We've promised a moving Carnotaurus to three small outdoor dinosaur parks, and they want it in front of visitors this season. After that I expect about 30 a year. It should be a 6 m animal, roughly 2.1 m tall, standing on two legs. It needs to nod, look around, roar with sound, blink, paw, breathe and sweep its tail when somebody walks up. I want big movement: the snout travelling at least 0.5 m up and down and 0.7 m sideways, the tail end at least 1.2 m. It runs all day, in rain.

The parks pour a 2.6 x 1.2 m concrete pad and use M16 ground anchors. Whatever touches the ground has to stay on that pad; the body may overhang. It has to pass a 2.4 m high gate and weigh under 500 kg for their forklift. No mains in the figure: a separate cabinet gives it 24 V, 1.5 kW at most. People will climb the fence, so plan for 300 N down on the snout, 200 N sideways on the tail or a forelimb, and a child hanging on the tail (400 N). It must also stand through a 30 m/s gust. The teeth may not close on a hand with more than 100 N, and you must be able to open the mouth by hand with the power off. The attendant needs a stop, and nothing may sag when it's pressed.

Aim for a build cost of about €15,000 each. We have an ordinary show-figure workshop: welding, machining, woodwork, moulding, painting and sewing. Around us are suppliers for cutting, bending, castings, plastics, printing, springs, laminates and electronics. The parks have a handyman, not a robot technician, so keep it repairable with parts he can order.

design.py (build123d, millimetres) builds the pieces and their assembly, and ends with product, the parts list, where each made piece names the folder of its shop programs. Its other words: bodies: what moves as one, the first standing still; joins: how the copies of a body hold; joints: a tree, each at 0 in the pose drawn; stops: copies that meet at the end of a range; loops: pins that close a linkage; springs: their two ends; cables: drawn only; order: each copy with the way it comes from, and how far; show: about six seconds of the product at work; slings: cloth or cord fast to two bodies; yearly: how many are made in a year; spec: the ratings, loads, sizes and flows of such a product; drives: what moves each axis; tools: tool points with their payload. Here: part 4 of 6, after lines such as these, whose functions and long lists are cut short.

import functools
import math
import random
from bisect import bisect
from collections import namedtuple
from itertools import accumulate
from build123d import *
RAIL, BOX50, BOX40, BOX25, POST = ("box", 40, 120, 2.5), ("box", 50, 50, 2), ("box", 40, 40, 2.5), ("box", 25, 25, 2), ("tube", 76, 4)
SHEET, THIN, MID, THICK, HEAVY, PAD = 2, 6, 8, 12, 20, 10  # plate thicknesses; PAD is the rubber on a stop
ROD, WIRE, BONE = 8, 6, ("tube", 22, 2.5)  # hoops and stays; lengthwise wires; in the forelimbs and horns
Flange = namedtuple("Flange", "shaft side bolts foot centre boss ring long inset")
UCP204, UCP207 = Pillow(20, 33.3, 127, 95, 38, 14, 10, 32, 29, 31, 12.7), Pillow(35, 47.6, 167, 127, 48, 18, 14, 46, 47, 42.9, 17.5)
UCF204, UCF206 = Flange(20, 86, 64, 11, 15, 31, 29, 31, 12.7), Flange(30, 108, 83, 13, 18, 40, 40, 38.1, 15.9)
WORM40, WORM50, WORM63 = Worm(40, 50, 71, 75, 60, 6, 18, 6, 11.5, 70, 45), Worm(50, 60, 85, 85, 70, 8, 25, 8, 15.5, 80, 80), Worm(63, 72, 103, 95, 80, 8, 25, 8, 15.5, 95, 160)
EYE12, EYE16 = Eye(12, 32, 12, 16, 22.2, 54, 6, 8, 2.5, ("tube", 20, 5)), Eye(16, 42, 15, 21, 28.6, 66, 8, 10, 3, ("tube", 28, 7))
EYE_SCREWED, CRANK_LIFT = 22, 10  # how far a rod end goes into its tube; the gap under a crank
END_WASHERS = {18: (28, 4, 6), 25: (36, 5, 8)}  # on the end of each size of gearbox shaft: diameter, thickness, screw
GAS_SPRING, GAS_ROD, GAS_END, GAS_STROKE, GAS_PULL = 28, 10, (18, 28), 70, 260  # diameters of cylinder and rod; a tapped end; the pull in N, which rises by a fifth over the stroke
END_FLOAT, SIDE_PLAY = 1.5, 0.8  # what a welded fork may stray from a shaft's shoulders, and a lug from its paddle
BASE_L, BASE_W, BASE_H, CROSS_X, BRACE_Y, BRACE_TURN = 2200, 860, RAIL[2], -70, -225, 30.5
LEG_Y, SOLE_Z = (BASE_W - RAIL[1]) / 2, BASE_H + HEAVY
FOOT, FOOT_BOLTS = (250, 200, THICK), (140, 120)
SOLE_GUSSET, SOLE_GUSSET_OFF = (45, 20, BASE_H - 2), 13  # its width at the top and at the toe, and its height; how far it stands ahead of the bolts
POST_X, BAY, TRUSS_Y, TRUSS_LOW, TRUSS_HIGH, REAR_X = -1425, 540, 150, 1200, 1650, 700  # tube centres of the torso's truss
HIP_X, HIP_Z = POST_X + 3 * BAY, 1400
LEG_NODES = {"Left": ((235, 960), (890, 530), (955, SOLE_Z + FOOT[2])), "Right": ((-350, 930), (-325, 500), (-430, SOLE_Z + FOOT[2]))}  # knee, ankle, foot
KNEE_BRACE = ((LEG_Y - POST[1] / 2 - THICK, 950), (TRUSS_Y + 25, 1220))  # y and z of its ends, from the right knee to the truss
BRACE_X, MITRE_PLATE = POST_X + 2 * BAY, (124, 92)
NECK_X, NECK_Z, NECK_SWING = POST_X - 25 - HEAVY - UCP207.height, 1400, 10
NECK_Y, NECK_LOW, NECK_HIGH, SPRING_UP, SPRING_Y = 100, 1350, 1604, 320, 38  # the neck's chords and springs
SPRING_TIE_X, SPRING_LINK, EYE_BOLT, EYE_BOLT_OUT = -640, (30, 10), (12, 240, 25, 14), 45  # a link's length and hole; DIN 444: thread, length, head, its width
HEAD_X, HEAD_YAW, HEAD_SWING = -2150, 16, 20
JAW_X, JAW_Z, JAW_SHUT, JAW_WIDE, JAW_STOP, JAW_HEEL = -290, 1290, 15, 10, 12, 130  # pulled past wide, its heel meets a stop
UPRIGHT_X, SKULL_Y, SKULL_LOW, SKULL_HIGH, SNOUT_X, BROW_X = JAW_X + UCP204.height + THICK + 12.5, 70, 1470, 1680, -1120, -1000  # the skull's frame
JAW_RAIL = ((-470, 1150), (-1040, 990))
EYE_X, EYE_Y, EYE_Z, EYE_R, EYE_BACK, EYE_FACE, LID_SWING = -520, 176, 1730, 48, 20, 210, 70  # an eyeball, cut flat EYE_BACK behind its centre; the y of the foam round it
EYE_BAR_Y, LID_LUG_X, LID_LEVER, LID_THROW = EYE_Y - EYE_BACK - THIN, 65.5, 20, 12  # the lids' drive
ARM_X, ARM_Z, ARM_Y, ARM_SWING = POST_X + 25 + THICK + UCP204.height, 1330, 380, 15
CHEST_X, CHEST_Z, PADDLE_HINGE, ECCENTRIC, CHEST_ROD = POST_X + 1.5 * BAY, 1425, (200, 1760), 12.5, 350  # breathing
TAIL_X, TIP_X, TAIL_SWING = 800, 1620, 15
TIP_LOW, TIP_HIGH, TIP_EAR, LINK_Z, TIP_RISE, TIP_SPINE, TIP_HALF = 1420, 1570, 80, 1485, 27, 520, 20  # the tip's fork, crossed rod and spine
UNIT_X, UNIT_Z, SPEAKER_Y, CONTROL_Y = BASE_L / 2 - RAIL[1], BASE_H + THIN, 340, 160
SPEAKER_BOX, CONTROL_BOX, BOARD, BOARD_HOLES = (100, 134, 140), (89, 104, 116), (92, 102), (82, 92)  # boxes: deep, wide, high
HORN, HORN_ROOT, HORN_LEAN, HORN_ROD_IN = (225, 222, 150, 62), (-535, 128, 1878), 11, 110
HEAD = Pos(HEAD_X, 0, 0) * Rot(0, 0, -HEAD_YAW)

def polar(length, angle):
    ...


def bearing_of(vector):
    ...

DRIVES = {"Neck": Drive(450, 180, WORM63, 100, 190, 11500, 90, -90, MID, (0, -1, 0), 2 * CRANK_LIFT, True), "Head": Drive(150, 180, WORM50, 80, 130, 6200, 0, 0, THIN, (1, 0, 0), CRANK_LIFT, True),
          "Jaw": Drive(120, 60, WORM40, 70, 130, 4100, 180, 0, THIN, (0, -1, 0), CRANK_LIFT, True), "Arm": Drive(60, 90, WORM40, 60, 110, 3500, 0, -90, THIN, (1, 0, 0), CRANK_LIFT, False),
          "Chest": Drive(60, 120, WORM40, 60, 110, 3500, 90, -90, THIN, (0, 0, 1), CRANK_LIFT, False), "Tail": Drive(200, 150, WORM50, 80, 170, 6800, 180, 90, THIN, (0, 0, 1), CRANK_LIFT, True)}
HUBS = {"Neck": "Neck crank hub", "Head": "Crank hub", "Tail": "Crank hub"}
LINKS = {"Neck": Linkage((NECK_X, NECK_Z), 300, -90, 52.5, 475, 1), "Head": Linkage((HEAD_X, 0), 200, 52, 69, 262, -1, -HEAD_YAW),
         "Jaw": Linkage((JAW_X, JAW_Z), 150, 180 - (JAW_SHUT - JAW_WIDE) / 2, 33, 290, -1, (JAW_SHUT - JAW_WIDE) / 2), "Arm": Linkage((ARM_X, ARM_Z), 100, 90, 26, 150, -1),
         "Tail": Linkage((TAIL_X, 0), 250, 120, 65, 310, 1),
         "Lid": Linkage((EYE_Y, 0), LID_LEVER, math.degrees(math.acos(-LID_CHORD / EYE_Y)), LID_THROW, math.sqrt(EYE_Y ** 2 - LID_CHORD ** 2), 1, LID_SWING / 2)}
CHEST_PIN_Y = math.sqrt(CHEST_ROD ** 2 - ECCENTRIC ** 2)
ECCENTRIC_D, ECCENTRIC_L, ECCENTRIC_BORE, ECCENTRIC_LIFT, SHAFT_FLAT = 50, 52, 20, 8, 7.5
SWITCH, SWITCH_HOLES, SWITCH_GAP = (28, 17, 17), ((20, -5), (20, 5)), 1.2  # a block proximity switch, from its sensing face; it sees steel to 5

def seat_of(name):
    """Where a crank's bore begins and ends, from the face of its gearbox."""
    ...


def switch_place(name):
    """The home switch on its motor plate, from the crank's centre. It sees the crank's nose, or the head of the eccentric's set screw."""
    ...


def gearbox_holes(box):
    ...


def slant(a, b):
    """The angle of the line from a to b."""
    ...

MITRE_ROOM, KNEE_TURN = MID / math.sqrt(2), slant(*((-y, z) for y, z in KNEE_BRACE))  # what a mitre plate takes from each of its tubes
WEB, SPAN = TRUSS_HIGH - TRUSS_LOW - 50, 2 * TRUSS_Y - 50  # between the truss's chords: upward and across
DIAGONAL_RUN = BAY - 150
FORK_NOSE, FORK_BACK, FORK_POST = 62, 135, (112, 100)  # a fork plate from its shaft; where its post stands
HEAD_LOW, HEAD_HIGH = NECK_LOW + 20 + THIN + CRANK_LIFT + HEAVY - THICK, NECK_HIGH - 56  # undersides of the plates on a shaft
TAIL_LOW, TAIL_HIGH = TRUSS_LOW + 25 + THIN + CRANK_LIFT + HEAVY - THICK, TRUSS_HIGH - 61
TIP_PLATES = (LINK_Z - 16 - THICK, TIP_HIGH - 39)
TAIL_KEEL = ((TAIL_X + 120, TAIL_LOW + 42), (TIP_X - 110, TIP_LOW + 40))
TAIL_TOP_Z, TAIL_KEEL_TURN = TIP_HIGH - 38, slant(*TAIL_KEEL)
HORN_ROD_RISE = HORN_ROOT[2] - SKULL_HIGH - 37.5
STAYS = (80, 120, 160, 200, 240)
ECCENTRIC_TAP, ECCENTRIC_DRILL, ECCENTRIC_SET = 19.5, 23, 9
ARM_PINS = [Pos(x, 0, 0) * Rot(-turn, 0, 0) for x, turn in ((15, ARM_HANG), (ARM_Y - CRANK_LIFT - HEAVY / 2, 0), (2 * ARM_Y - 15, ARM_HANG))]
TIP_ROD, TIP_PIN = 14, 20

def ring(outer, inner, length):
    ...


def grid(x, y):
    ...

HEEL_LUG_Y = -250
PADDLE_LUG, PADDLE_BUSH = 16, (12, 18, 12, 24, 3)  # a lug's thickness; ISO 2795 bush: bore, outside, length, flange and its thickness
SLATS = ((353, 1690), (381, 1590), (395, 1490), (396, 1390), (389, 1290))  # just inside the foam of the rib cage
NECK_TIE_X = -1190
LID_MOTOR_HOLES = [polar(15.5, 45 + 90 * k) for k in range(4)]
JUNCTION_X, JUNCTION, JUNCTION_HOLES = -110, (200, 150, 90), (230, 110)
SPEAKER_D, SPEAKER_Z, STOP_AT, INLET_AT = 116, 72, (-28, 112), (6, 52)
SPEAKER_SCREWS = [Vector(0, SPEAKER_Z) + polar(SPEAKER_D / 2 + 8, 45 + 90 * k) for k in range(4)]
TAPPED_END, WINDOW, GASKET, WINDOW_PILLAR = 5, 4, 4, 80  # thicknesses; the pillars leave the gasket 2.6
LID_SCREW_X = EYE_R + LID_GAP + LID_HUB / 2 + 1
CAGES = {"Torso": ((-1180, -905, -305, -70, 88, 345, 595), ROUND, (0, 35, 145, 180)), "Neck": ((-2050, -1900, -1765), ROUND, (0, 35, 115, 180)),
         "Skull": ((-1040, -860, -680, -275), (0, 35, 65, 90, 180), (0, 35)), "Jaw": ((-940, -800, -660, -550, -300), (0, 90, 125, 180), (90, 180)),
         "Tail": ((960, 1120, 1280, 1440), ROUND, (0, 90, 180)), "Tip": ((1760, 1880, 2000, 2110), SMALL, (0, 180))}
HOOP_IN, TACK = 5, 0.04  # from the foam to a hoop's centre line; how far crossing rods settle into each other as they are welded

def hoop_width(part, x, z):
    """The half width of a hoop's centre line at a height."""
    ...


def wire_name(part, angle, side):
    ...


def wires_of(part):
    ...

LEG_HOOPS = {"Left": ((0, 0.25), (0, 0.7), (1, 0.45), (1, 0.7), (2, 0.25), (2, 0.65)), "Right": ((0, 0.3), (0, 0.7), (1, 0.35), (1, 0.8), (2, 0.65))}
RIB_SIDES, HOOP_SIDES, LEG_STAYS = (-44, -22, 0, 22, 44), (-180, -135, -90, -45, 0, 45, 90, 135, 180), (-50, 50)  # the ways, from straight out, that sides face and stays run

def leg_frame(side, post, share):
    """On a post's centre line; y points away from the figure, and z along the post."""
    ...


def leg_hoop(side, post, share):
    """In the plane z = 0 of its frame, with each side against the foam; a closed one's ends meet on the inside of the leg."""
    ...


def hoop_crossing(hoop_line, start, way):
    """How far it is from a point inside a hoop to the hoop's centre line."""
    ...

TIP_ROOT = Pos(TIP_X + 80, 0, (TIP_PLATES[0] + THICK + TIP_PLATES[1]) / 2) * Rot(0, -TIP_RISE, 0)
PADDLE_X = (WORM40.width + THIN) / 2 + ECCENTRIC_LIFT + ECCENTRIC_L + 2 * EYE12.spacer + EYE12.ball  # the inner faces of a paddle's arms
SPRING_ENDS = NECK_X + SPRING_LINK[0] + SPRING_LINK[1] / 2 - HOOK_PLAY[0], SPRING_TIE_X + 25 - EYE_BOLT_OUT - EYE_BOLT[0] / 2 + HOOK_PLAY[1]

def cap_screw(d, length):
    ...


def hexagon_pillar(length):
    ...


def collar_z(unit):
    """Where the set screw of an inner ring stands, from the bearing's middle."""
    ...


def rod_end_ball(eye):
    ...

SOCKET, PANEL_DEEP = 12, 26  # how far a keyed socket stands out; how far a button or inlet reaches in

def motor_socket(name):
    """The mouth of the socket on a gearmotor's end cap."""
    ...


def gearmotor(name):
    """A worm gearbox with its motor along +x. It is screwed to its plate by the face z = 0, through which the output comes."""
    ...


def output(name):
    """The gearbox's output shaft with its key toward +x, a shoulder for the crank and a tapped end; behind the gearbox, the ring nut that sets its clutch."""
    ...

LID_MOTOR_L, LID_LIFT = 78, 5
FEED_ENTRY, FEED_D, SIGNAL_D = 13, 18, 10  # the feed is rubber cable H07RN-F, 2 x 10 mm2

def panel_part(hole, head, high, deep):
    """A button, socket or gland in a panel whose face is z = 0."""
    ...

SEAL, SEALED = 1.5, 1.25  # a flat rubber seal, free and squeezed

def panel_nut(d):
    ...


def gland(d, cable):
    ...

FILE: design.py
def make_neck_rod_end_ball():
    return rod_end_ball(EYE16)


def make_neck_motor_case():
    return gearmotor("Neck")


def make_neck_motor_output():
    return output("Neck")


def make_head_motor_case():
    return gearmotor("Head")


def make_head_motor_output():
    return output("Head")


def make_jaw_motor_case():
    return gearmotor("Jaw")


def make_jaw_motor_output():
    return output("Jaw")


def make_arm_motor_case():
    return gearmotor("Arm")


def make_arm_motor_output():
    return output("Arm")


def make_chest_motor_case():
    return gearmotor("Chest")


def make_tail_motor_case():
    return gearmotor("Tail")


def make_tail_motor_output():
    return output("Tail")


def make_stop_button():
    return panel_part(22, 36, 24, PANEL_DEEP)


def make_stop_button_nut():
    return panel_nut(22)


def make_supply_inlet():
    return panel_part(36, 46, 20, PANEL_DEEP)


def make_supply_inlet_nut():
    return panel_nut(36)


def make_large_gland():
    return gland(25, FEED_D)


def make_large_gland_nut():
    return panel_nut(25)


def make_small_gland():
    return gland(16, SIGNAL_D)


def make_small_gland_nut():
    return panel_nut(16)


def make_window_pillar():
    return hexagon_pillar(WINDOW_PILLAR)


def make_window_screw():
    return cap_screw(3, 10)


def make_board_pillar():
    return hexagon_pillar(10)


def make_motion_sensor_nut():
    return panel_nut(10)


def make_stop_button_seal():
    return ring(32, 22, SEAL)


def make_supply_inlet_seal():
    return ring(46, 36, SEAL)


def make_large_gland_seal():
    return ring(30, 25, SEAL)


def make_small_gland_seal():
    return ring(21, 16, SEAL)


def make_motion_sensor_seal():
    return ring(14, 10, SEAL)


def make_loudspeaker_seal():
    return ring(116, 100, SEAL)


# ================================================================ putting it together
PLACES, TERMINALS, BODIES, JOINS, JOINTS, LOOPS, SLINGS = {}, {}, {"frame": []}, [], [], [], []
UP, DOWN, FRONT, BACK, LEFT, RIGHT = (0, 0, 1), (0, 0, -1), (-1, 0, 0), (1, 0, 0), (0, -1, 0), (0, 1, 0)
# Ways into the cage that are not straight: the moves from a piece's place outward.
WAYS_IN = {
    "Arm motor case-1": [(0, 44, 0), (0, 0, 88), (84, 0, 0), (0, 472, 0)],
    "Arm crank-1": [(0, -30, 0), (135, 0, 0), (0, -520, 0)],
    "Chest motor case-1": [(-112, 0, 0), (0, 516, 0)],
    "Eccentric set screw-1": [(0, 0, -92), (0, 516, 0)],
    "@right chest rod with its ends": [(0, 1.3, 36.0), (-20, 0, 0), (0, 52, 0), (0, 0, -40), (0, 464, 0)],
    "Horn rod-1": [(0, 0, 16), (-50.0, 14.3, 0), (-143.3, -499.9, 0)],
    "Horn rod-2": [(0, 0, 16), (-61.5, 17.6, 0), (142.2, 496.0, 0)],
    "Large flange unit housing-1": [(0, 0, -112), (-120, 0, 0), (0, 516, 0)],
    "Large flange unit housing-2": [(0, 0, 64), (-120, 0, 0), (0, 516, 0)],
    "Head motor case-1": [(0, 0, -48), (176, 0, 0), (0, 0, -552)],
    "Home switch-4": [(0, 0, 48), (32, 0, 0), (0, 516, 0)],
    "@head rod with its ends": [(0, 0, 60), (0, 66, 0), (-266, 0, 0), (0, 400, 0)],
    "@right paddle": [(0, 80, 0), (-30, 0, 0), (0, 220, 0)],
    "Tail motor case-1": [(0, 0, -96), (452, 0, 0), (0, 516, 0)],
    "@tail rod with its ends": [(0, 0, 32), (240, 0, 0), (0, 516, 0)],
    "Relay box-1": [(0, 0, 470), (1100, 0, 0)],
    "Neck motor case-1": [(0, 28, 0), (0, 0, 700), (0, 48, 0), (0, 0, 400)],
    "@neck rod with its ends": [(0, -50, 0), (-185, 0, 0), (0, -420, 0)],
    "@eye bolt 1 with its jam nut": [(-490, 0, 0), (0, 0, 350)],
    "@eye bolt 2 with its jam nut": [(-490, 0, 0), (0, 0, 350)],
    "Gearbox screw M6-8": [(0, -192, 0), (56, 0, 0), (0, -328, 0)],
    "Pin spacer-5": [(62.8, 0, -12.5), (0, 0, 608)],
    "Switch block-5": [(0, 0, 48), (32, 0, 0), (0, 516, 0)],
    "Stop button nut-1": [(-40, 0, 0), (0, 28, -40), (-200, 0, 0)],
}


def listed(vector, digits=3):
    return [round(c, digits) + 0 for c in vector]


def about(swing, middle=0):
    """A joint's range; each crank gives a little more than the swing asked of it."""
    return [middle - swing - 0.25, middle + swing + 0.25]


def turned(frame, way):
    return (frame * Pos(way)).position - frame.position


def axes(origin, x, z):
    return Plane(origin, x_dir=x, z_dir=z).location


def along(a, b, width=RIGHT):
    """The place of a sawn piece from a to b, with its width the given way."""
    way = (Vector(b) - Vector(a)).normalized()
    return axes(a, way, way.cross(Vector(width)))


def upright(x, y, z):
    """The place of a plate that stands along the figure: drawn in x and z, its thickness toward -y from y."""
    return axes((x, y, z), BACK, LEFT)


class Bench:
    """Pieces that are put together in turn, placed in one frame of coordinates."""

    def __init__(self, name, body, frame=Location(), steps=None):
        self.name, self.body, self.frame, self.steps = name, body, frame, [] if steps is None else steps

    def at(self, place, body=None):
        """The same bench, seen from another place."""
        return Bench(self.name, body or self.body, self.frame * place, self.steps)

    def aside(self, name, body):
        return Bench(name, body, self.frame)

    def copy(self, piece, place, body=None):
        PLACES.setdefault(piece, []).append(self.frame * place)
        BODIES.setdefault(body or self.body, []).append(name := f"{piece}-{len(PLACES[piece])}")
        return name

    def step(self, names, way, travel):
        straight = {"from": listed(turned(self.frame, way).normalized(), 5), "travel": travel}
        self.steps.append({"put": names, **({"path": [listed(move) for move in WAYS_IN[names[0]]]} if names[0] in WAYS_IN else straight)})

    def put(self, piece, place, way=UP, travel=100, body=None, **joins):
        name = self.copy(piece, place, body)
        self.step([name], way, travel)
        JOINS.extend([name, other, kind] for kind, others in joins.items() for other in ([others] if isinstance(others, str) else others))
        return name

    def screws(self, piece, places, body=None, travel=60):
        """Screws, pins or nuts that go in side by side, each along its own z."""
        names = [self.copy(piece, place, body) for place in places]
        for name, place in zip(names, places):
            self.step([name], turned(place, UP), travel)
        return names

    def bring(self, group, way, travel):
        self.steps.append({"group": group.name, "steps": group.steps})
        self.step([f"@{group.name}"], way, travel)

    def terminal(self, at, way):
        return self.body, (self.frame * Pos(at)).position, turned(self.frame, way)

    def hinge(self, name, on, moves, at, axis, travel=None):
        JOINTS.append({"name": name, "type": "hinge", "on": on, "moves": moves, "at": listed((self.frame * Pos(at)).position), "axis": listed(turned(self.frame, axis), 6), **({"range": travel} if travel else {})})

    def loop(self, a, b, at, axis):
        LOOPS.append({"between": [a, b], "at": listed((self.frame * Pos(at)).position), "axis": listed(turned(self.frame, axis), 6)})

def bearing(bench, name, unit, place, fixed):
    """A bearing unit slid onto its shaft; place is the middle of the bearing, with z toward the shaft's end."""
    here, flange = bench.at(place), isinstance(unit, Flange)
    here.step([here.copy(f"{name} housing", Pos(0, 0, -unit.centre * flange if flange else 0), fixed), here.copy(f"{name} ring", Location())], UP, 60)


def lock(bench, unit, place, body):
    bench.at(place).screws("Bearing set screw", [axes((0, unit.shaft / 2 - 0.01 + 6, collar_z(unit)), BACK, RIGHT)], body)


def hang(bench, group, name, unit, places, bolt, way, travel):
    """A link comes in with its two pillow blocks on its shaft, and these are bolted to their pads."""
    for place in places:
        bearing(group, name, unit, place, bench.body)
        lock(group, unit, place, group.body)
    bench.bring(group, way, travel)
    bench.screws(bolt, [place * axes((x, unit.foot - unit.height, 0), BACK, RIGHT) for place in places for x in (-unit.bolts / 2, unit.bolts / 2)])


def pivot_in(bench, group, name, unit, x, low, high, way, travel):
    """A link's upright shaft slides into its fork; a flange unit goes on from below and from above."""
    bench.bring(group, way, travel)
    for place in (Pos(x, 0, low) * Rot(180, 0, 0), Pos(x, 0, high)):
        bearing(bench.at(Location(), group.body), name, unit, place * Pos(0, 0, unit.centre), bench.body)
        washer = 25 - unit.foot - THICK  # so that the bolt ends flush
        if washer:
            bench.screws("Bearing washer", [place * Pos(*hole, unit.foot) for hole in grid(unit.bolts, unit.bolts)])
        bench.screws("Bearing bolt", [place * Pos(*hole, unit.foot + washer) for hole in grid(unit.bolts, unit.bolts)])
        lock(bench, unit, place * Pos(0, 0, unit.centre), group.body)


def lay_rod(bench, pieces, bodies, a, b, eye, ends, way=UP, travel=50):
    """A rod from a to b, in the plane z = 0: one piece on one body, or the two parts of a gas spring on two.
    ends: for each, the body that its pin is screwed into, and the side, -1 or 1, on which that lies."""
    big, length, here = "Neck " * (eye is EYE16), (b - a).length, bench.at(Pos(a) * Rot(0, 0, bearing_of(b - a)))
    named, rod, seat = lambda text: (big + text).capitalize(), here.aside(f"{bodies[0]} with its ends", bodies[0]), eye.reach - EYE_SCREWED
    rod.step([rod.copy(piece, Pos(seat, 0, 0), body) for piece, body in zip(pieces, bodies)], UP, 100)
    for place, (owner, _), body in zip((Location(), Pos(length, 0, 0) * Rot(0, 0, 180)), ends, (bodies[0], bodies[-1])):
        end = rod.at(place).aside(f"{body} end on {owner}", body)
        end.step([end.copy(named("rod end"), Location()), end.copy(named("rod end ball"), Location(), owner)], UP, 40)
        end.screws(named("jam nut"), [axes((seat - eye.nut, 0, 0), RIGHT, BACK)])
        rod.at(place).bring(end, FRONT, 60)
    here.bring(rod, way, travel)


def pin_rod(bench, a, b, eye, ends):
    """At each end a spacer is slipped in beside the ball, and a screw goes through both; its washer keeps the rod captive."""
    for at, other, (owner, side) in zip((a, b), (b, a), ends):
        pin = bench.at(Pos(at) * Rot(0, 0, bearing_of(other - at)) * Rot(90 + 90 * side, 0, 0), owner)
        pin.put("Neck pin spacer" if eye is EYE16 else "Pin spacer", Pos(0, 0, -eye.ball / 2 - eye.spacer), FRONT, 30)
        pin.screws("Neck pin washer" if eye is EYE16 else "Pin washer", [Pos(0, 0, eye.ball / 2)])
        pin.screws("Neck pin screw" if eye is EYE16 else "Pin screw", [Pos(0, 0, eye.ball / 2 + eye.washer)])


def connect(bench, pieces, bodies, a, b, eye, ends):
    lay_rod(bench, pieces, bodies, a, b, eye, ends, UP if ends[0][1] == ends[1][1] else RIGHT)
    pin_rod(bench, a, b, eye, ends)


def home_switch(bench, name):
    place, blocks = switch_place(name), DRIVES[name].lift // CRANK_LIFT if name in DRIVES else 0
    for _ in range(blocks):
        bench.put("Switch block", place, UP, 40)
        place *= Pos(0, 0, CRANK_LIFT)
    bench.put("Home switch", place, UP, 40)
    bench.screws(("Lid switch screw", "Switch screw", "Neck switch screw")[blocks], [place * Pos(*hole, 14.5) for hole in SWITCH_HOLES])
    TERMINALS[f"{name} switch"] = bench.at(place).terminal((SWITCH[0], 0, 7), BACK)


def mount(bench, name, turn):
    """A gearmotor is screwed to the back of its plate, whose face is the bench's z = 0; its key stands at turn."""
    drive, back = DRIVES[name], Pos(0, 0, -DRIVES[name].plate)
    bench.step([bench.copy(f"{name} motor case", back * Rot(0, 0, drive.turn)), bench.copy(f"{name} motor output", back * Rot(0, 0, turn), f"{name.lower()} crank")], DOWN, 60)
    bench.screws(f"Gearbox screw M{drive.box.screw}", [Pos(hole) for hole in gearbox_holes(drive.box)])
    TERMINALS[f"{name} motor"] = bench.at(back * Rot(0, 0, drive.turn)).terminal(motor_socket(name), drive.socket)
    home_switch(bench, name)
    bench.hinge(f"{name.lower()} crank", bench.body, f"{name.lower()} crank", (0, 0, 0), UP)


def crank_drive(bench, name, lever, side=-1):
    """Gearmotor, crank and rod. The bench's z = 0 is the face of the motor plate; the lever lies on the given side of the rod."""
    link, eye, drive, key = LINKS[name], EYE16 if name == "Neck" else EYE12, DRIVES[name], name.lower()
    turn, (seat, top), (_, washer, screw) = bearing_of(link.centre - link.pin), seat_of(name), END_WASHERS[drive.box.shaft]
    mount(bench.at(Pos(link.centre)), name, turn)
    on_shaft = bench.at(Pos(link.centre) * Pos(0, 0, -drive.plate) * Rot(0, 0, turn), f"{key} crank")
    if name in HUBS:
        weldment = on_shaft.aside(f"{key} crank with its hub", on_shaft.body)
        hub = weldment.put(HUBS[name], axes((0, 0, seat), UP, RIGHT))
        weldment.put(f"{name} crank", Pos(0, 0, drive.plate + drive.lift), UP, 30, weld=hub)
        on_shaft.bring(weldment, UP, top - seat)
    else:
        on_shaft.put(f"{name} crank", Pos(0, 0, seat), UP, 30)
    on_shaft.screws(f"End washer M{screw}", [Pos(0, 0, top)], travel=20)
    on_shaft.screws(f"End screw M{screw}", [Pos(0, 0, top + washer)], travel=30)
    in_plane = bench.at(Pos(0, 0, drive.lift + HEAVY + eye.spacer + eye.ball / 2))
    pieces, bodies = (("Gas spring cylinder", "Gas spring rod"), ("jaw rod", "jaw plunger")) if name == "Jaw" else ((f"{name} rod",), (f"{key} rod",))
    connect(in_plane, pieces, bodies, link.pin, link.tip, eye, ((f"{key} crank", -1), (lever, side)))
    in_plane.hinge(f"{key} rod", f"{key} crank", f"{key} rod", link.pin, UP)
    if name == "Jaw":
        shut = (link.chord - bearing_of(link.pin - link.centre) + 180) % 360 - 180
        JOINTS.append({"name": "jaw relief", "type": "slide", "on": bodies[0], "moves": bodies[1], "at": listed((in_plane.frame * Pos((link.pin + link.tip) / 2)).position),
                       "axis": listed(turned(in_plane.frame, (link.tip - link.pin).normalized()), 6), "range": [0, GAS_STROKE], "after": {"jaw crank": round(shut, 1)},
                       "holds_by": [f"{piece}-1" for piece in pieces]})
    in_plane.loop(bodies[-1], lever, link.tip, UP)


HOOPS = {}


def cage(bench, part, split_x, members, slope=0, first=-math.inf, last=math.inf, lap=15):
    """Hoops go over the frame from its two ends, each on stays to the members: (copy, its y, half its width, z of its face at x, 1 above or -1 below)."""
    stations = CAGES[part][0]
    hoops = HOOPS[part] = {}
    for k, x in sorted(enumerate(stations), key=lambda station: abs(station[1] - split_x)):
        hoops[x] = bench.put(f"{part} hoop {k + 1}", Pos(x, 0, 0), turned(Rot(0, -slope, 0), FRONT if x < split_x else BACK), 900, weld=[copy for copy, *rest in members if not rest])
        for copy, y, half, face, way in (member for member in members if len(member) > 1 and first < x < last):
            for side in (math.copysign(1, y),) if y else (-1, 1):
                at = x + (ROD - TACK) * side
                z = face(at) + way * ROD / 2 * math.hypot(1, face(at + 1) - face(at))
                outer = hoop_width(part, x, z) + 7
                length = next(n for n in STAYS if outer - n < abs(y) + half - lap)
                bench.put(f"Stay {length}", along((at, side * outer, z), (at, 0, z), BACK), (0, side, 0), length + 20, weld=[copy, hoops[x]])
    for angle, side in wires_of(part):
        out = polar(1, 90 - angle)
        bench.put(wire_name(part, angle, side), Location(), (0, side * out.X, out.Y), 60, weld=list(hoops.values()))


def level(z):
    return lambda x: z


def sloped(a, b, off):
    """The face of a tube from a to b that lies off above its centre line."""
    rise = (b[1] - a[1]) / (b[0] - a[0])
    return lambda x: a[1] + rise * (x - a[0]) + off * math.hypot(1, rise)


SIDES = (-1, 1)
figure = Bench("figure", "frame")

# ---------------------------------------------------------------- the base; all welds are MIG fillets, and each weldment is painted as one
base = figure.aside("base", "frame")
RAIL_X, RAIL_Z = (BASE_L - RAIL[1]) / 2, BASE_H / 2
side_rails = [base.put("Side rail", along((s * RAIL_X, s * LEG_Y, RAIL_Z), (0, s * LEG_Y, RAIL_Z), (0, s, 0)), (0, s, 0)) for s in SIDES]
end_rails = [base.put("End rail", along((s * RAIL_X, -s * LEG_Y, RAIL_Z), (s * RAIL_X, 0, RAIL_Z), (s, 0, 0)), (s, 0, 0), weld=side_rails) for s in SIDES]
cross_rail = base.put("Cross rail", along((CROSS_X, 20 - LEG_Y, RAIL_Z), (CROSS_X, 0, RAIL_Z), BACK), UP, 150, weld=side_rails)
base.put("Base brace", Pos(CROSS_X + 20, BRACE_Y, BASE_H - 20) * Rot(0, 0, BRACE_TURN), UP, 150, weld=[cross_rail, side_rails[1]])
base.put("Ledge", along((UNIT_X - 20, 110, BASE_H - 20), (UNIT_X - 20, LEG_Y, BASE_H - 20), BACK), UP, weld=end_rails[1])
for i, j, turn in ((0, 0, 0), (1, 1, 180), (0, 1, 270)):
    base.put("Anchor lug", Pos(SIDES[i] * UNIT_X, SIDES[j] * (LEG_Y - 20), 0) * Rot(0, 0, turn), DOWN, 30, weld=[end_rails[i], side_rails[j]])
base.put("Heel anchor lug", Pos(BASE_L / 2, HEEL_LUG_Y, 0), BACK, 30, weld=end_rails[1])
base.put("Tow eye", axes((BASE_L / 2 - 16, -BASE_W / 2, 44), LEFT, FRONT), LEFT, weld=side_rails[0])
FEET = [Pos(nodes[-1][0], s * LEG_Y, 0) for s, nodes in zip(SIDES, LEG_NODES.values())]
for j, foot, rail in zip(SIDES, FEET, side_rails):
    for s in SIDES:
        on_rail = base.at(foot * Pos(s * FOOT_BOLTS[0] / 2, 0, BASE_H))
        sole_bar = on_rail.put("Sole bar", Location(), weld=rail)
        root = axes((-SOLE_GUSSET_OFF - THIN / 2, -j * RAIL[1] / 2, 0), (0, -j, 0), (-j, 0, 0))
        on_rail.put("Sole gusset", root * Pos(0, 0, -THIN / 2), (0, -j, 0), weld=[rail, sole_bar])
shelf = base.put("Unit shelf", Pos(UNIT_X, 0, BASE_H), weld=end_rails[1])
speaker, control = base.at(Pos(UNIT_X + TAPPED_END, SPEAKER_Y, UNIT_Z)), base.at(Pos(UNIT_X, CONTROL_Y, UNIT_Z))
speaker_hood, control_hood = speaker.put("Speaker hood", Location(), weld=shelf), control.put("Control hood", Location(), weld=shelf)
BAFFLE, SPEAKER_BACK, CONTROL_BACK = axes((0, 0, 0), LEFT, FRONT), axes((SPEAKER_BOX[0], 0, 0), RIGHT, BACK), axes((CONTROL_BOX[0], 0, 0), RIGHT, BACK)
speaker.put("Speaker back", SPEAKER_BACK, BACK, weld=[speaker_hood, shelf])
baffle = speaker.put("Speaker baffle", BAFFLE, FRONT, weld=[speaker_hood, shelf])
control.put("Control back", CONTROL_BACK, BACK, weld=[control_hood, shelf])
figure.bring(base, UP, 100)
# The base is the jig for the legs: the foot plates are bolted to it first, and the posts are then welded on them wherever they come to stand.
foot_plates = [figure.put("Foot plate", foot * Pos(0, 0, SOLE_Z)) for foot in FEET]
figure.screws("Foot bolt", [foot * Pos(*hole, SOLE_Z + FOOT[2]) for foot in FEET for hole in grid(*FOOT_BOLTS)])

# ---------------------------------------------------------------- truss, pelvis and legs
trunk = figure.aside("trunk", "frame")
chords = {(s, z): trunk.put("Truss chord", Pos(POST_X - 25, s * TRUSS_Y, z), (0, s, 0)) for s in SIDES for z in (TRUSS_LOW, TRUSS_HIGH)}
posts, hip_plates = {}, []
for s in SIDES:
    pair = [chords[s, TRUSS_LOW], chords[s, TRUSS_HIGH]]
    for k in range(3):
        x, ends = POST_X + k * BAY, (TRUSS_LOW + 25, TRUSS_HIGH - 25)
        posts[s, k] = trunk.put("Truss post", along((x, s * TRUSS_Y, ends[0]), (x, s * TRUSS_Y, ends[1])), (0, s, 0), weld=pair)
        xs = (x + (BAY - DIAGONAL_RUN) / 2, x + (BAY + DIAGONAL_RUN) / 2)[::1 if k % 2 else -1]
        trunk.put("Truss diagonal", along((xs[0], s * TRUSS_Y, ends[0]), (xs[1], s * TRUSS_Y, ends[1]), RIGHT if k % 2 else LEFT), (0, s, 0), weld=pair)
    hip_plates.append(trunk.put("Hip plate", upright(HIP_X, s * TRUSS_Y + MID / 2, HIP_Z), (0, s, 0), weld=pair))
STOP_TIE_X = POST_X + 30
TIES = {TRUSS_LOW: (STOP_TIE_X, NECK_TIE_X, POST_X + BAY, CHEST_X + 35, BRACE_X, 110, REAR_X), TRUSS_HIGH: (STOP_TIE_X, NECK_TIE_X, SPRING_TIE_X, BRACE_X, HIP_X, REAR_X)}
ties = {(x, z): trunk.put("Truss tie", along((x, -SPAN / 2, z), (x, 0, z), BACK), UP if z == TRUSS_HIGH else DOWN, weld=[chords[s, z] for s in SIDES]) for z in TIES for x in TIES[z]}
for s in SIDES:
    trunk.put("Neck bearing pad", axes((POST_X - 25, s * TRUSS_Y, NECK_Z), UP, FRONT), FRONT, weld=posts[s, 0])
    trunk.put("Bearing pad", axes((POST_X + 25, s * TRUSS_Y, ARM_Z), UP, BACK), (0, s, 0), weld=posts[s, 0])
SPRING_Z = NECK_Z + SPRING_UP
SPRING_SEATS = [axes((SPRING_TIE_X + 25, s * SPRING_Y, SPRING_Z), RIGHT, BACK) for s in SIDES]
for seat in SPRING_SEATS:
    trunk.put("Spring lug", seat, UP, weld=ties[SPRING_TIE_X, TRUSS_HIGH])
NECK_PLANE, ARM_PLANE, TAIL_PLANE = upright(0, MID + HEAVY + DRIVES["Neck"].lift + 20 - NECK_Y, 0), upright(0, 0, 0), Pos(0, 0, TRUSS_LOW + 25 + THIN)  # the faces of the motor plates
CHEST_PLANE = axes((CHEST_X + (WORM40.width + THIN) / 2, 0, CHEST_Z), RIGHT, BACK)
trunk.put("Neck motor plate", NECK_PLANE * Pos(LINKS["Neck"].centre) * Pos(0, 0, -MID), DOWN, weld=[ties[x, TRUSS_LOW] for x in (NECK_TIE_X, POST_X + BAY)])
trunk.put("Arm motor plate", ARM_PLANE * Pos(LINKS["Arm"].centre) * Pos(0, 0, -THIN), BACK, weld=[ties[NECK_TIE_X, z] for z in TIES])
trunk.put("Chest motor plate", CHEST_PLANE * Pos(0, 0, -THIN), UP, weld=ties[CHEST_X + 35, TRUSS_LOW])
low_chords = [chords[s, TRUSS_LOW] for s in SIDES]
trunk.put("Tail motor plate", TAIL_PLANE * Pos(LINKS["Tail"].centre) * Pos(0, 0, -THIN), UP, weld=low_chords)
for s in SIDES:
    trunk.put("Junction rail", Pos(JUNCTION_X + s * JUNCTION_HOLES[0] / 2, 0, TRUSS_LOW + 25), UP, 60, weld=low_chords)
PADDLES = {s: Pos(CHEST_X, 0, 0) * Rot(0, 0, 90 - 90 * s) * Pos(0, *PADDLE_HINGE) for s in SIDES}
LUG_X = PADDLE_X - PADDLE_BUSH[4] - SIDE_PLAY
for s in SIDES:
    for x in (-LUG_X, LUG_X - PADDLE_LUG):
        trunk.at(PADDLES[s]).put("Paddle lug", axes((x, 0, 0), RIGHT, BACK), weld=chords[s, TRUSS_HIGH])
pelvis = trunk.at(Pos(TAIL_X, 0, 0) * Rot(0, 0, 180))
forks = [pelvis.put("Fork plate", Pos(0, 0, z), FRONT, 200, weld=ties[REAR_X, tie]) for z, tie in ((TRUSS_LOW + 25, TRUSS_LOW), (TRUSS_HIGH - 25 - THICK, TRUSS_HIGH))]
pelvis_post = pelvis.put("Pelvis post", along((*FORK_POST, TRUSS_LOW + 25 + THICK), (*FORK_POST, TRUSS_HIGH)), FRONT, 200, weld=forks)
pelvis_stub = pelvis.put("Stop stub", along((FORK_POST[0], -FORK_POST[1], TRUSS_HIGH - 25 - THICK), (FORK_POST[0], -FORK_POST[1], 0)), DOWN, weld=forks[1])
pelvis.put("Link lug", Pos(0, TIP_EAR, TIP_PLATES[0]), FRONT, weld=pelvis_post)
cage(trunk, "Torso", HIP_X, [(chords[s, z], s * TRUSS_Y, 25, level(z + way * 25), way) for s in SIDES for z, way in ((TRUSS_LOW, -1), (TRUSS_HIGH, 1))], lap=26)
hip = trunk.put("Hip tube", axes((HIP_X, MITRE_ROOM - LEG_Y, HIP_Z), RIGHT, UP), LEFT, 700, weld=hip_plates)
leg_posts, leg_nodes = {}, {s: [Vector(x, s * LEG_Y, z) for x, z in ((HIP_X, HIP_Z), *nodes)] for s, nodes in zip(SIDES, LEG_NODES.values())}
for s, side in zip(SIDES, LEG_NODES):
    nodes, out = leg_nodes[s], Vector(0, s, 0)
    down = (nodes[1] - nodes[0]).normalized()
    before = trunk.put("Mitre plate", axes(nodes[0], out - down, out + down) * Pos(0, 0, -MID / 2), out, weld=hip)
    HOOPS[side] = {}
    for post, (name, a, b) in enumerate(zip(("thigh post", "shin post", "foot post"), (nodes[0] + down * MITRE_ROOM, *nodes[1:]), nodes[1:])):
        before = leg_posts[s, name] = trunk.put(f"{side} {name}", along(a, b), out, weld=before)
        for k, station in (hoop_at for hoop_at in enumerate(LEG_HOOPS[side]) if hoop_at[1][0] == post):
            here = trunk.at(leg_frame(side, *station).location)
            HOOPS[side][station] = here.put(f"{side} leg hoop {k + 1}", Location(), UP if post else RIGHT, 400 if post else 200)
            for j, angle in zip(SIDES, LEG_STAYS):  # each passes the outside of the post, one above the hoop and one below
                way, start = polar(1, 90 - angle), polar(POST[1] / 2 + ROD / 2 - TACK, 90 - angle + 90 * j)
                outer = hoop_crossing(leg_hoop(side, *station), start, way) + WIRE / 2 + 1
                length = next(n for n in STAYS if n > outer + 8)
                tip = start + way * outer + (0, 0, j * ((ROD + WIRE) / 2 - TACK))
                here.put(f"Stay {length}", axes(tip, -way, UP), (0, 0, j), 20, weld=[before, HOOPS[side][station]])
knee_plate = trunk.put("Knee plate", upright(leg_nodes[1][1].X, LEG_Y - POST[1] / 2 + TACK, leg_nodes[1][1].Z), FRONT, 1250, weld=[leg_posts[1, name] for name in ("thigh post", "shin post")])
trunk.put("Knee brace", along(*((BRACE_X, y, z) for y, z in KNEE_BRACE), BACK), FRONT, 150, weld=[knee_plate, chords[1, TRUSS_LOW], posts[1, 2]])
figure.bring(trunk, UP, 100)
for s, foot, foot_plate in zip(SIDES, FEET, foot_plates):
    (a, b), post = leg_nodes[s][-2:], leg_posts[s, "foot post"]
    JOINS.append([post, foot_plate, "weld"])
    for j in SIDES:
        figure.put("Foot gusset", foot * axes((40 * (a.X - b.X) / (a.Z - b.Z) - j * THIN / 2, j * POST[1] / 2, b.Z), (0, j, 0), (j, 0, 0)), (0, j, 0), weld=[post, foot_plate])
figure.put("Stop pad", axes((STOP_TIE_X - 25, MID + HEAVY / 2 + 20 - NECK_Y, TRUSS_LOW - 4), RIGHT, FRONT), FRONT, glue=ties[STOP_TIE_X, TRUSS_LOW])
for s in SIDES:
    figure.put("Stop pad", axes((STOP_TIE_X - 25, s * (NECK_Y - 20 - MID / 2), TRUSS_HIGH + 4), RIGHT, FRONT), FRONT, glue=ties[STOP_TIE_X, TRUSS_HIGH])
    figure.put("Stop pad", axes((TAIL_X - FORK_POST[0], s * (FORK_POST[1] - 20), TAIL_HIGH + 4), BACK, (0, -s, 0)), (0, -s, 0), 40, glue=pelvis_post if s < 0 else pelvis_stub)
junction = figure.at(Pos(JUNCTION_X, 0, TRUSS_LOW + 25 + THIN))
junction.put("Relay box", Location(), UP, 40)
junction.screws("Relay box screw", [Pos(*hole, 4) for hole in grid(*JUNCTION_HOLES)])

# ---------------------------------------------------------------- forelimbs: one cross shaft swings both
arms, ARM_AXIS = figure.aside("arm shaft with its lever", "arms"), Pos(ARM_X, 0, ARM_Z)
arm_shaft = arms.put("Arm shaft", ARM_AXIS * axes((0, -ARM_Y, 0), RIGHT, UP))
arm_lever = arms.put("Arm lever", ARM_AXIS * axes((0, -CRANK_LIFT, 0), UP, LEFT), LEFT, 400)
arms.put("Cross pin", ARM_AXIS * axes((-20, ARM_PINS[1].position.X - ARM_Y, 0), UP, BACK), BACK, 50, press=[arm_shaft, arm_lever])
hang(figure, arms, "Small pillow block", UCP204, [ARM_AXIS * axes((0, s * TRUSS_Y, 0), (0, 0, s), (0, s, 0)) for s in SIDES], "Bearing bolt", BACK, 40)
figure.hinge("forelimbs", "frame", "arms", ARM_AXIS.position, RIGHT, about(ARM_SWING))

# ---------------------------------------------------------------- breathing: two eccentrics swing two paddles, which take the ribs out and in
chest, paddle_slats = figure.at(CHEST_PLANE), {}
mount(chest, "Chest", 90)
for s in SIDES:
    name = "left" if s < 0 else "right"
    paddle = figure.at(PADDLES[s]).aside(f"{name} paddle", f"{name} paddle")
    ribs = [paddle.put("Paddle arm", axes((x, 0, 0), RIGHT, BACK), BACK) for x in (-PADDLE_X - THICK, PADDLE_X)]
    paddle_slats[s] = [paddle.put("Paddle slat", Pos(0, y - PADDLE_HINGE[0], z - PADDLE_HINGE[1]), RIGHT, 40, weld=ribs) for y, z in SLATS]
    for j, rib in zip(SIDES, ribs):
        paddle.put("Paddle bush", axes((j * PADDLE_X, 0, 0), UP, (-j, 0, 0)), (-j, 0, 0), 30, press=rib)
    figure.bring(paddle, (0, s, 0), 300)
    for j in SIDES:
        figure.screws("Paddle hinge screw", [PADDLES[s] * axes((j * LUG_X, 0, 0), UP, (j, 0, 0))])
    figure.hinge(f"{name} paddle", "frame", paddle.body, PADDLES[s].position, (s, 0, 0), [-2.2, 2.2])
    end = figure.at(Pos(CHEST_X, 0, CHEST_Z) * Rot(0, 90 - 90 * s, 0), "chest crank")
    seat = (WORM40.width + THIN) / 2 + ECCENTRIC_LIFT
    end.put("Eccentric", Pos(seat, 0, 0), BACK, 30)
    end.screws("Eccentric set screw", [Pos(seat + ECCENTRIC_SET, 0, SHAFT_FLAT + 25)])
    in_plane, pin = end.at(axes((seat + ECCENTRIC_L + EYE12.spacer + EYE12.ball / 2, 0, 0), RIGHT, BACK)), Vector(0, ECCENTRIC)
    connect(in_plane, ["Chest rod"], [f"{name} chest rod"], pin, Vector(s * CHEST_PIN_Y, 0), EYE12, (("chest crank", -1), (paddle.body, 1)))
    in_plane.hinge(f"{name} chest rod", "chest crank", f"{name} chest rod", pin, UP)
    in_plane.loop(f"{name} chest rod", paddle.body, (s * CHEST_PIN_Y, 0, 0), UP)

# ---------------------------------------------------------------- neck
neck, NECK_AXIS = figure.aside("neck", "neck"), Pos(NECK_X, 0, NECK_Z)
neck_shaft = neck.put("Neck shaft", NECK_AXIS * Rot(90, 0, 0))
neck_lever = neck.put("Neck lever", NECK_PLANE * Pos(NECK_X, NECK_Z, DRIVES["Neck"].lift) * Rot(0, 0, -90), LEFT, 150, weld=neck_shaft)
spring_pin = neck.aside("spring pin with its links", "neck")
pin = spring_pin.put("Spring pin", along((NECK_X, -90, SPRING_Z), (NECK_X, 0, SPRING_Z), BACK))
for s in SIDES:
    spring_pin.put("Spring link", upright(NECK_X, s * SPRING_Y + MID / 2, SPRING_Z), (0, s, 0), 80, weld=pin)
cheeks = []
for s in SIDES:
    cheeks.append(neck.put("Neck cheek", upright(NECK_X, s * (NECK_Y - 20 - MID / 2) + MID / 2, NECK_Z), (0, s, 0), 150, weld=[neck_shaft, neck_lever] if s < 0 else neck_shaft))
    JOINS.append([pin, cheeks[-1], "weld"])
    if s < 0:
        neck.bring(spring_pin, RIGHT, 100)
neck_chords = {(s, z): neck.put("Neck chord", Pos(HEAD_X + FORK_NOSE, s * NECK_Y, z), (0, s, 0), weld=cheek) for s, cheek in zip(SIDES, cheeks) for z in (NECK_LOW, NECK_HIGH)}
nape = neck.at(Pos(HEAD_X, 0, 0))
forks = [nape.put("Fork plate", Pos(0, 0, z), FRONT, 200, weld=[neck_chords[s, chord] for s in SIDES]) for z, chord in ((NECK_LOW + 20, NECK_LOW), (NECK_HIGH - 20 - THICK, NECK_HIGH))]
neck_post = nape.put("Neck post", along((FORK_POST[0], -FORK_POST[1], NECK_LOW + 20 + THICK), (FORK_POST[0], -FORK_POST[1], NECK_HIGH)), LEFT, weld=forks)
neck_stub = nape.put("Stop stub", along((*FORK_POST, NECK_HIGH - 20 - THICK), (*FORK_POST, 0)), RIGHT, weld=forks[1])
HEAD_PLANE = Pos(0, 0, NECK_LOW + 20 + THIN)
neck.put("Head motor plate", HEAD_PLANE * Pos(LINKS["Head"].centre) * Pos(0, 0, -THIN), LEFT, 300, weld=[neck_chords[s, NECK_LOW] for s in SIDES])
cage(neck, "Neck", NECK_X, [(neck_chords[s, z], s * NECK_Y, 20, level(z + way * 20), way) for s in SIDES for z, way in ((NECK_LOW, -1), (NECK_HIGH, 1))], first=HEAD_X + FORK_NOSE, lap=12)
for s, post in zip(SIDES, (neck_post, neck_stub)):
    nape.put("Stop pad", axes((FORK_POST[0], s * (FORK_POST[1] - 20), HEAD_HIGH + 4), BACK, (0, -s, 0)), (0, -s, 0), 40, glue=post)
hang(figure, neck, "Large pillow block", UCP207, [NECK_AXIS * axes((0, s * TRUSS_Y, 0), (0, 0, -s), (0, s, 0)) for s in SIDES], "Neck bearing bolt", FRONT, 400)
figure.hinge("neck lift", "frame", "neck", NECK_AXIS.position, RIGHT, about(NECK_SWING))
crank_drive(figure.at(NECK_PLANE), "Neck", "neck")
crank_drive(figure.at(ARM_PLANE), "Arm", "arms")
SPRINGS = []
for s, seat in zip(SIDES, SPRING_SEATS):
    bolt = figure.at(seat).aside(f"eye bolt {len(SPRINGS) + 1} with its jam nut", "frame")
    bolt.put("Eye bolt", axes((0, 0, -EYE_BOLT_OUT), UP, RIGHT))
    bolt.screws("Jam nut", [Pos(0, 0, -EYE12.nut)], travel=EYE_BOLT[1])
    figure.at(seat).bring(bolt, DOWN, EYE_BOLT[1])
    figure.at(seat).screws("Pin washer", [Pos(0, 0, MID)], travel=EYE_BOLT[1])
    figure.at(seat).screws("Eye bolt nut", [Pos(0, 0, MID + EYE12.washer)], travel=EYE_BOLT[1])
    start, end = (Vector(x, s * SPRING_Y, SPRING_Z) for x in SPRING_ENDS)
    SPRINGS.append({"copy": figure.put("Neck spring", axes(start, RIGHT, BACK)), "from": ["neck", listed(start)], "to": ["frame", listed(end)]})

# ---------------------------------------------------------------- skull
head = figure.at(HEAD).aside("head", "head")
head_shaft = head.put("Head shaft", Pos(0, 0, (NECK_LOW + NECK_HIGH - END_FLOAT) / 2))
roots = [head.put("Head lever", Pos(0, 0, HEAD_LOW), DOWN, weld=head_shaft), head.put("Head stop plate", Pos(0, 0, HEAD_HIGH), UP, weld=head_shaft)]
rails = {}
for s in SIDES:
    y = s * SKULL_Y
    post = head.put("Skull upright", along((UPRIGHT_X, y, JAW_Z - 70), (UPRIGHT_X, y, SKULL_HIGH)), FRONT, weld=roots)
    head.put("Bearing pad", axes((UPRIGHT_X - 12.5, y, JAW_Z), UP, FRONT), FRONT, weld=post)
    rails[s] = [head.put("Snout rail", Pos(SNOUT_X, y, SKULL_LOW), FRONT, weld=post), head.put("Brow rail", Pos(BROW_X, y, SKULL_HIGH), FRONT, weld=post), post]
    head.put("Snout post", along((BROW_X + 20, y, SKULL_LOW + 12.5), (BROW_X + 20, y, SKULL_HIGH)), FRONT, 200, weld=rails[s][:2])
for k, x, z in ((0, SNOUT_X + 20, SKULL_LOW), (1, BROW_X + 20, SKULL_HIGH)):
    head.put("Skull tie", along((x, 12.5 - SKULL_Y, z), (x, 0, z), BACK), FRONT, weld=[rails[s][k] for s in SIDES])
JAW_PLANE = upright(0, THICK / 2 + 2 * EYE12.spacer + EYE12.ball + HEAVY + CRANK_LIFT, 0)
LID_PLANE = axes((EYE_X + LID_LUG_X + THICK + 2.5 + 2 * THIN + 8 + LID_LIFT, 0, EYE_Z), LEFT, FRONT)  # behind lug, bush, lever, two links and crank
head.put("Jaw motor plate", JAW_PLANE * Pos(LINKS["Jaw"].centre) * Pos(0, 0, -THIN), RIGHT, weld=rails[1][:2])
head.put("Lid motor plate", LID_PLANE * Pos(0, 0, -THIN), UP, weld=[rails[s][1] for s in SIDES])
eye_bar = head.put("Eye bar", along((HORN_ROOT[0], -EYE_BAR_Y, SKULL_HIGH + 25), (HORN_ROOT[0], 0, SKULL_HIGH + 25), BACK), UP, weld=[rails[s][1] for s in SIDES])
eye_plates = [head.put("Eye plate", upright(EYE_X, s * (EYE_BAR_Y + THIN / 2) + THIN / 2, EYE_Z), (0, s, 0), weld=eye_bar) for s in SIDES]
lid_lugs = [head.put("Lid lug", axes((EYE_X + LID_LUG_X, s * EYE_Y, EYE_Z), (0, 0, -s), BACK), (0, s, 0), weld=eye_plate) for s, eye_plate in zip(SIDES, eye_plates)]
HORNS = [Pos(HORN_ROOT[0], s * HORN_ROOT[1], HORN_ROOT[2]) * Rot(-s * HORN_LEAN, 0, 0) for s in SIDES]
cage(head, "Skull", 0, [(rails[s][0],) for s in SIDES])
horn_rods = [head.put("Horn rod", horn * axes((0, 0, -HORN_ROD_RISE / math.cos(math.radians(HORN_LEAN))), UP, (-s, 0, 0)), UP, 300, weld=eye_bar) for s, horn in zip(SIDES, HORNS)]
jaw_stop = head.put("Stop pad", Pos(JAW_X + JAW_HEEL, 0, HEAD_LOW - PAD), DOWN, 40, glue=roots[0])
head_drive = figure.at(Location(), "neck")
pivot_in(head_drive, head, "Large flange unit", UCF206, HEAD_X, NECK_LOW + 20, NECK_HIGH - 20, FRONT, 400)
head_drive.hinge("head turn", "neck", "head", (HEAD_X, 0, NECK_Z), UP, about(HEAD_SWING, HEAD_YAW))
crank_drive(head_drive.at(HEAD_PLANE), "Head", "head")

# ---------------------------------------------------------------- jaw
skull = figure.at(HEAD, "head")
jaw, JAW_AXIS = skull.aside("jaw", "jaw"), Pos(JAW_X, 0, JAW_Z)
jaw_shaft = jaw.put("Jaw shaft", JAW_AXIS * Rot(90, 0, 0))
jaw_lever = jaw.put("Jaw lever", upright(JAW_X, THICK / 2, JAW_Z), LEFT, 150, weld=jaw_shaft)
JAW_RAIL_Y = THICK / 2 + 12.5
jaw_rails = [jaw.put("Jaw rail", along(*((x, s * JAW_RAIL_Y, z) for x, z in JAW_RAIL)), (0, s, 0), weld=jaw_lever) for s in SIDES]
cage(jaw, "Jaw", 0, [(rail, s * JAW_RAIL_Y, 12.5, sloped(*JAW_RAIL, 12.5), 1) for s, rail in zip(SIDES, jaw_rails)], slant(*JAW_RAIL[::-1]), last=JAW_RAIL[0][0])
hang(skull, jaw, "Small pillow block", UCP204, [JAW_AXIS * axes((0, s * SKULL_Y, 0), (0, 0, -s), (0, s, 0)) for s in SIDES], "Bearing bolt", FRONT, 300)
skull.hinge("jaw", "head", "jaw", JAW_AXIS.position, RIGHT, [-JAW_STOP, JAW_SHUT + 0.25])
crank_drive(skull.at(JAW_PLANE), "Jaw", "jaw", 1)

# ---------------------------------------------------------------- eyes: one crank rolls both lids down, each through a link of its own
link, in_plane = LINKS["Lid"], skull.at(LID_PLANE * Pos(0, 0, LID_LIFT + THIN))
to_pin = link.pin + link.pivot
LID_TIPS = {-1: link.tip, 1: polar(link.lever, bearing_of(to_pin) - math.degrees(math.acos((link.lever ** 2 + to_pin.length ** 2 - link.rod ** 2) / (2 * link.lever * to_pin.length)))) - link.pivot}
LIDS = {-1: "left eyelid", 1: "right eyelid"}
for s, eye_plate, lug in zip(SIDES, eye_plates, lid_lugs):
    eye = skull.at(Pos(EYE_X, s * EYE_Y, EYE_Z))
    for x, way in ((LID_LUG_X, FRONT), (LID_LUG_X + THICK, BACK)):
        eye.put("Lid bush", axes((x, 0, 0), UP, way), way, 30, press=lug)
    eye.put("Eye", axes((0, 0, 0), BACK, (0, s, 0)), (0, s, 0), 30, glue=eye_plate)
    opened = eye.at(Rot(90 + s * (LID_SWING - 90), 0, 0), LIDS[s])
    lid = opened.aside(f"{LIDS[s]} with its insert", LIDS[s])
    shell = lid.put("Eyelid", Location())
    lid.put("Thread insert", axes((LID_SCREW_X, 10, 0), BACK, RIGHT), RIGHT, 12, press=shell)
    opened.bring(lid, RIGHT, 60)
    on_lever = in_plane.at(Pos(-s * link.pivot) * Pos(0, 0, 8) * Rot(0, 0, bearing_of(-s * link.pivot - LID_TIPS[s])), LIDS[s])
    opened.put("Lid shaft", Pos(EYE_R + 3.5, 0, 0), BACK, 60)
    on_lever.put("Lid lever", Location(), DOWN, 20)
    opened.screws("Small set screw", [axes((LID_SCREW_X, 9, 0), BACK, RIGHT)])
    on_lever.screws("Small set screw", [axes((0, 9, THIN / 2), BACK, RIGHT)], travel=14)
    eye.hinge(LIDS[s], "head", LIDS[s], (0, 0, 0), (-s, 0, 0), [-2.5, LID_SWING + 2.5])
motor, turn = skull.at(LID_PLANE), bearing_of(-link.pin)
motor.step([motor.copy("Lid motor case", Pos(0, 0, -THIN)), motor.copy("Lid motor output", Pos(0, 0, -THIN) * Rot(0, 0, turn + 90), "lid crank")], DOWN, 60)
motor.screws("Small screw", [Pos(hole) for hole in LID_MOTOR_HOLES])
TERMINALS["Lid motor"] = motor.terminal((0, 0, -THIN - LID_MOTOR_L), DOWN)
motor.hinge("lid crank", "head", "lid crank", (0, 0, 0), UP)
on_crank = motor.at(Pos(0, 0, LID_LIFT) * Rot(0, 0, turn), "lid crank")
on_crank.put("Lid crank", Location(), UP, 20)
on_crank.screws("Small set screw", [axes((0, 8.5, THIN / 2), BACK, RIGHT)], travel=14)
home_switch(motor, "Lid")

for s, z in ((1, 0.5), (-1, 4.5)):
    name = LIDS[s].replace("eyelid", "lid link")
    in_plane.put("Lid link", Pos(link.pin) * Pos(0, 0, z) * Rot(0, 0, bearing_of(LID_TIPS[s] - link.pin)), (-s, 0, 0), 720, name)
    in_plane.hinge(name, "lid crank", name, link.pin, UP)
    in_plane.loop(name, LIDS[s], LID_TIPS[s], UP)
in_plane.screws("Long link screw", [Pos(link.pin)], "lid crank")
in_plane.put("Link spacer", Pos(LID_TIPS[1]) * Pos(0, 0, 4), (0, -1, 0), 20, LIDS[1])
for s, screw in zip(SIDES, ("Link screw", "Long link screw")):
    in_plane.screws(screw, [Pos(LID_TIPS[s]) * Pos(0, 0, 8) * Rot(180, 0, 0)], LIDS[s])

# ---------------------------------------------------------------- tail: a crossed rod from the pelvis bends its tip as far again
tail = figure.aside("tail", "tail")
tail_shaft = tail.put("Tail shaft", Pos(TAIL_X, 0, (TRUSS_LOW + TRUSS_HIGH - END_FLOAT) / 2))
roots = [tail.put("Tail lever", Pos(TAIL_X, 0, TAIL_LOW), DOWN, weld=tail_shaft), tail.put("Tail stop plate", Pos(TAIL_X, 0, TAIL_HIGH), UP, weld=tail_shaft)]
post = tail.put("Tail post", along((TAIL_KEEL[0][0] - 20, 0, TAIL_LOW + THICK), (TAIL_KEEL[0][0] - 20, 0, TAIL_HIGH)), BACK, weld=roots)
spars = [tail.put("Tail chord", Pos(TAIL_KEEL[0][0], 0, TAIL_TOP_Z), BACK, weld=post), tail.put("Tail keel", along(*((x, 0, z) for x, z in TAIL_KEEL)), BACK, weld=post)]
post = tail.put("Tail end post", along((TAIL_KEEL[1][0] + 20, 0, TIP_LOW + THICK), (TAIL_KEEL[1][0] + 20, 0, TIP_HIGH)), BACK, weld=spars)
for z, way in ((TIP_LOW, DOWN), (TIP_HIGH - THICK, UP)):
    tail.put("Tip fork plate", Pos(TIP_X, 0, z) * Rot(0, 0, 180), way, weld=post)
cage(tail, "Tail", 0, [(spars[0], 0, 20, level(TAIL_TOP_Z + 20), 1), (spars[1], 0, 20, sloped(*TAIL_KEEL, -20), -1)])
pivot_in(figure, tail, "Large flange unit", UCF206, TAIL_X, TRUSS_LOW + 25, TRUSS_HIGH - 25, BACK, 400)
figure.hinge("tail swing", "frame", "tail", (TAIL_X, 0, HIP_Z), UP, about(TAIL_SWING))
crank_drive(figure.at(TAIL_PLANE), "Tail", "tail")
in_plane, ends, owners = figure.at(Pos(0, 0, LINK_Z)), (Vector(TAIL_X, -TIP_EAR), Vector(TIP_X, TIP_EAR)), (("frame", -1), ("tip", -1))
lay_rod(in_plane, ["Crossed rod"], ["crossed rod"], *ends, EYE12, owners, BACK, 900)
tip = figure.aside("tail tip", "tip")
tip_shaft = tip.put("Tip shaft", Pos(TIP_X, 0, (TIP_LOW + TIP_HIGH - END_FLOAT) / 2))
roots = [tip.put("Tip lever", Pos(TIP_X, 0, TIP_PLATES[0]), DOWN, weld=tip_shaft), tip.put("Tip plate", Pos(TIP_X, 0, TIP_PLATES[1]), UP, weld=tip_shaft)]
post = tip.put("Tip post", along((TIP_ROOT.position.X - 12.5, 0, TIP_PLATES[0] + THICK), (TIP_ROOT.position.X - 12.5, 0, TIP_HIGH)), BACK, weld=roots)
spine = tip.put("Tip spine", TIP_ROOT, BACK, weld=post)
tip_socket = tip.put("Tip socket", TIP_ROOT * Pos(TIP_SPINE, 0, 0), BACK, weld=spine)
cage(tip, "Tip", 0, [(spine, 0, 12.5, sloped(*((p.position.X, p.position.Z) for p in (TIP_ROOT, TIP_ROOT * Pos(100, 0, 0))), TIP_HALF), 1)], TIP_RISE)
tip_rod = tip.put("Tip rod", Location(), turned(TIP_ROOT, BACK), 80)
tip.put("Cross pin", TIP_ROOT * axes((TIP_SPINE + TIP_PIN, -20, 0), BACK, RIGHT), LEFT, 100, press=[tip_socket, tip_rod])
on_tail = figure.at(Location(), "tail")
pivot_in(on_tail, tip, "Small flange unit", UCF204, TIP_X, TIP_LOW, TIP_HIGH, BACK, 400)
on_tail.hinge("tail tip", "tail", "tip", (TIP_X, 0, LINK_Z), UP, [-16, 14.5])
pin_rod(in_plane, *ends, EYE12, owners)
in_plane.hinge("crossed rod", "frame", "crossed rod", ends[0], UP)
in_plane.loop("crossed rod", "tip", ends[1], UP)

# ---------------------------------------------------------------- electrics
speaker, control = (figure.at(bench.frame) for bench in (speaker, control))


def in_panel(bench, piece, place, wall):
    """A part that goes through a panel from outside, with a seal under its head and its nut behind."""
    bench.screws(f"{piece} seal", [place])
    bench.screws(piece, [place * Pos(0, 0, SEALED)])
    bench.screws(f"{piece} nut", [place * Pos(0, 0, -wall) * Rot(180, 0, 0)], travel=30)


in_panel(speaker, "Stop button", SPEAKER_BACK * Pos(*STOP_AT, 3), 3)
in_panel(speaker, "Supply inlet", SPEAKER_BACK * Pos(*INLET_AT, 3), 3)
speaker.put("Loudspeaker seal", BAFFLE * Pos(0, SPEAKER_Z, TAPPED_END), FRONT, 80, glue=baffle)
speaker.put("Loudspeaker", BAFFLE * Pos(0, SPEAKER_Z, TAPPED_END + SEALED), FRONT, 80)
speaker.screws("Speaker screw", [BAFFLE * Pos(at) * Pos(0, 0, TAPPED_END + SEALED + 3) for at in SPEAKER_SCREWS])
BOARD_PLACE = CONTROL_BACK * Rot(0, 180, 0) * Pos(0, CONTROL_BOX[2] / 2, 10)
control.screws("Board pillar", [BOARD_PLACE * Pos(*hole, -10) for hole in grid(*BOARD_HOLES)], travel=120)
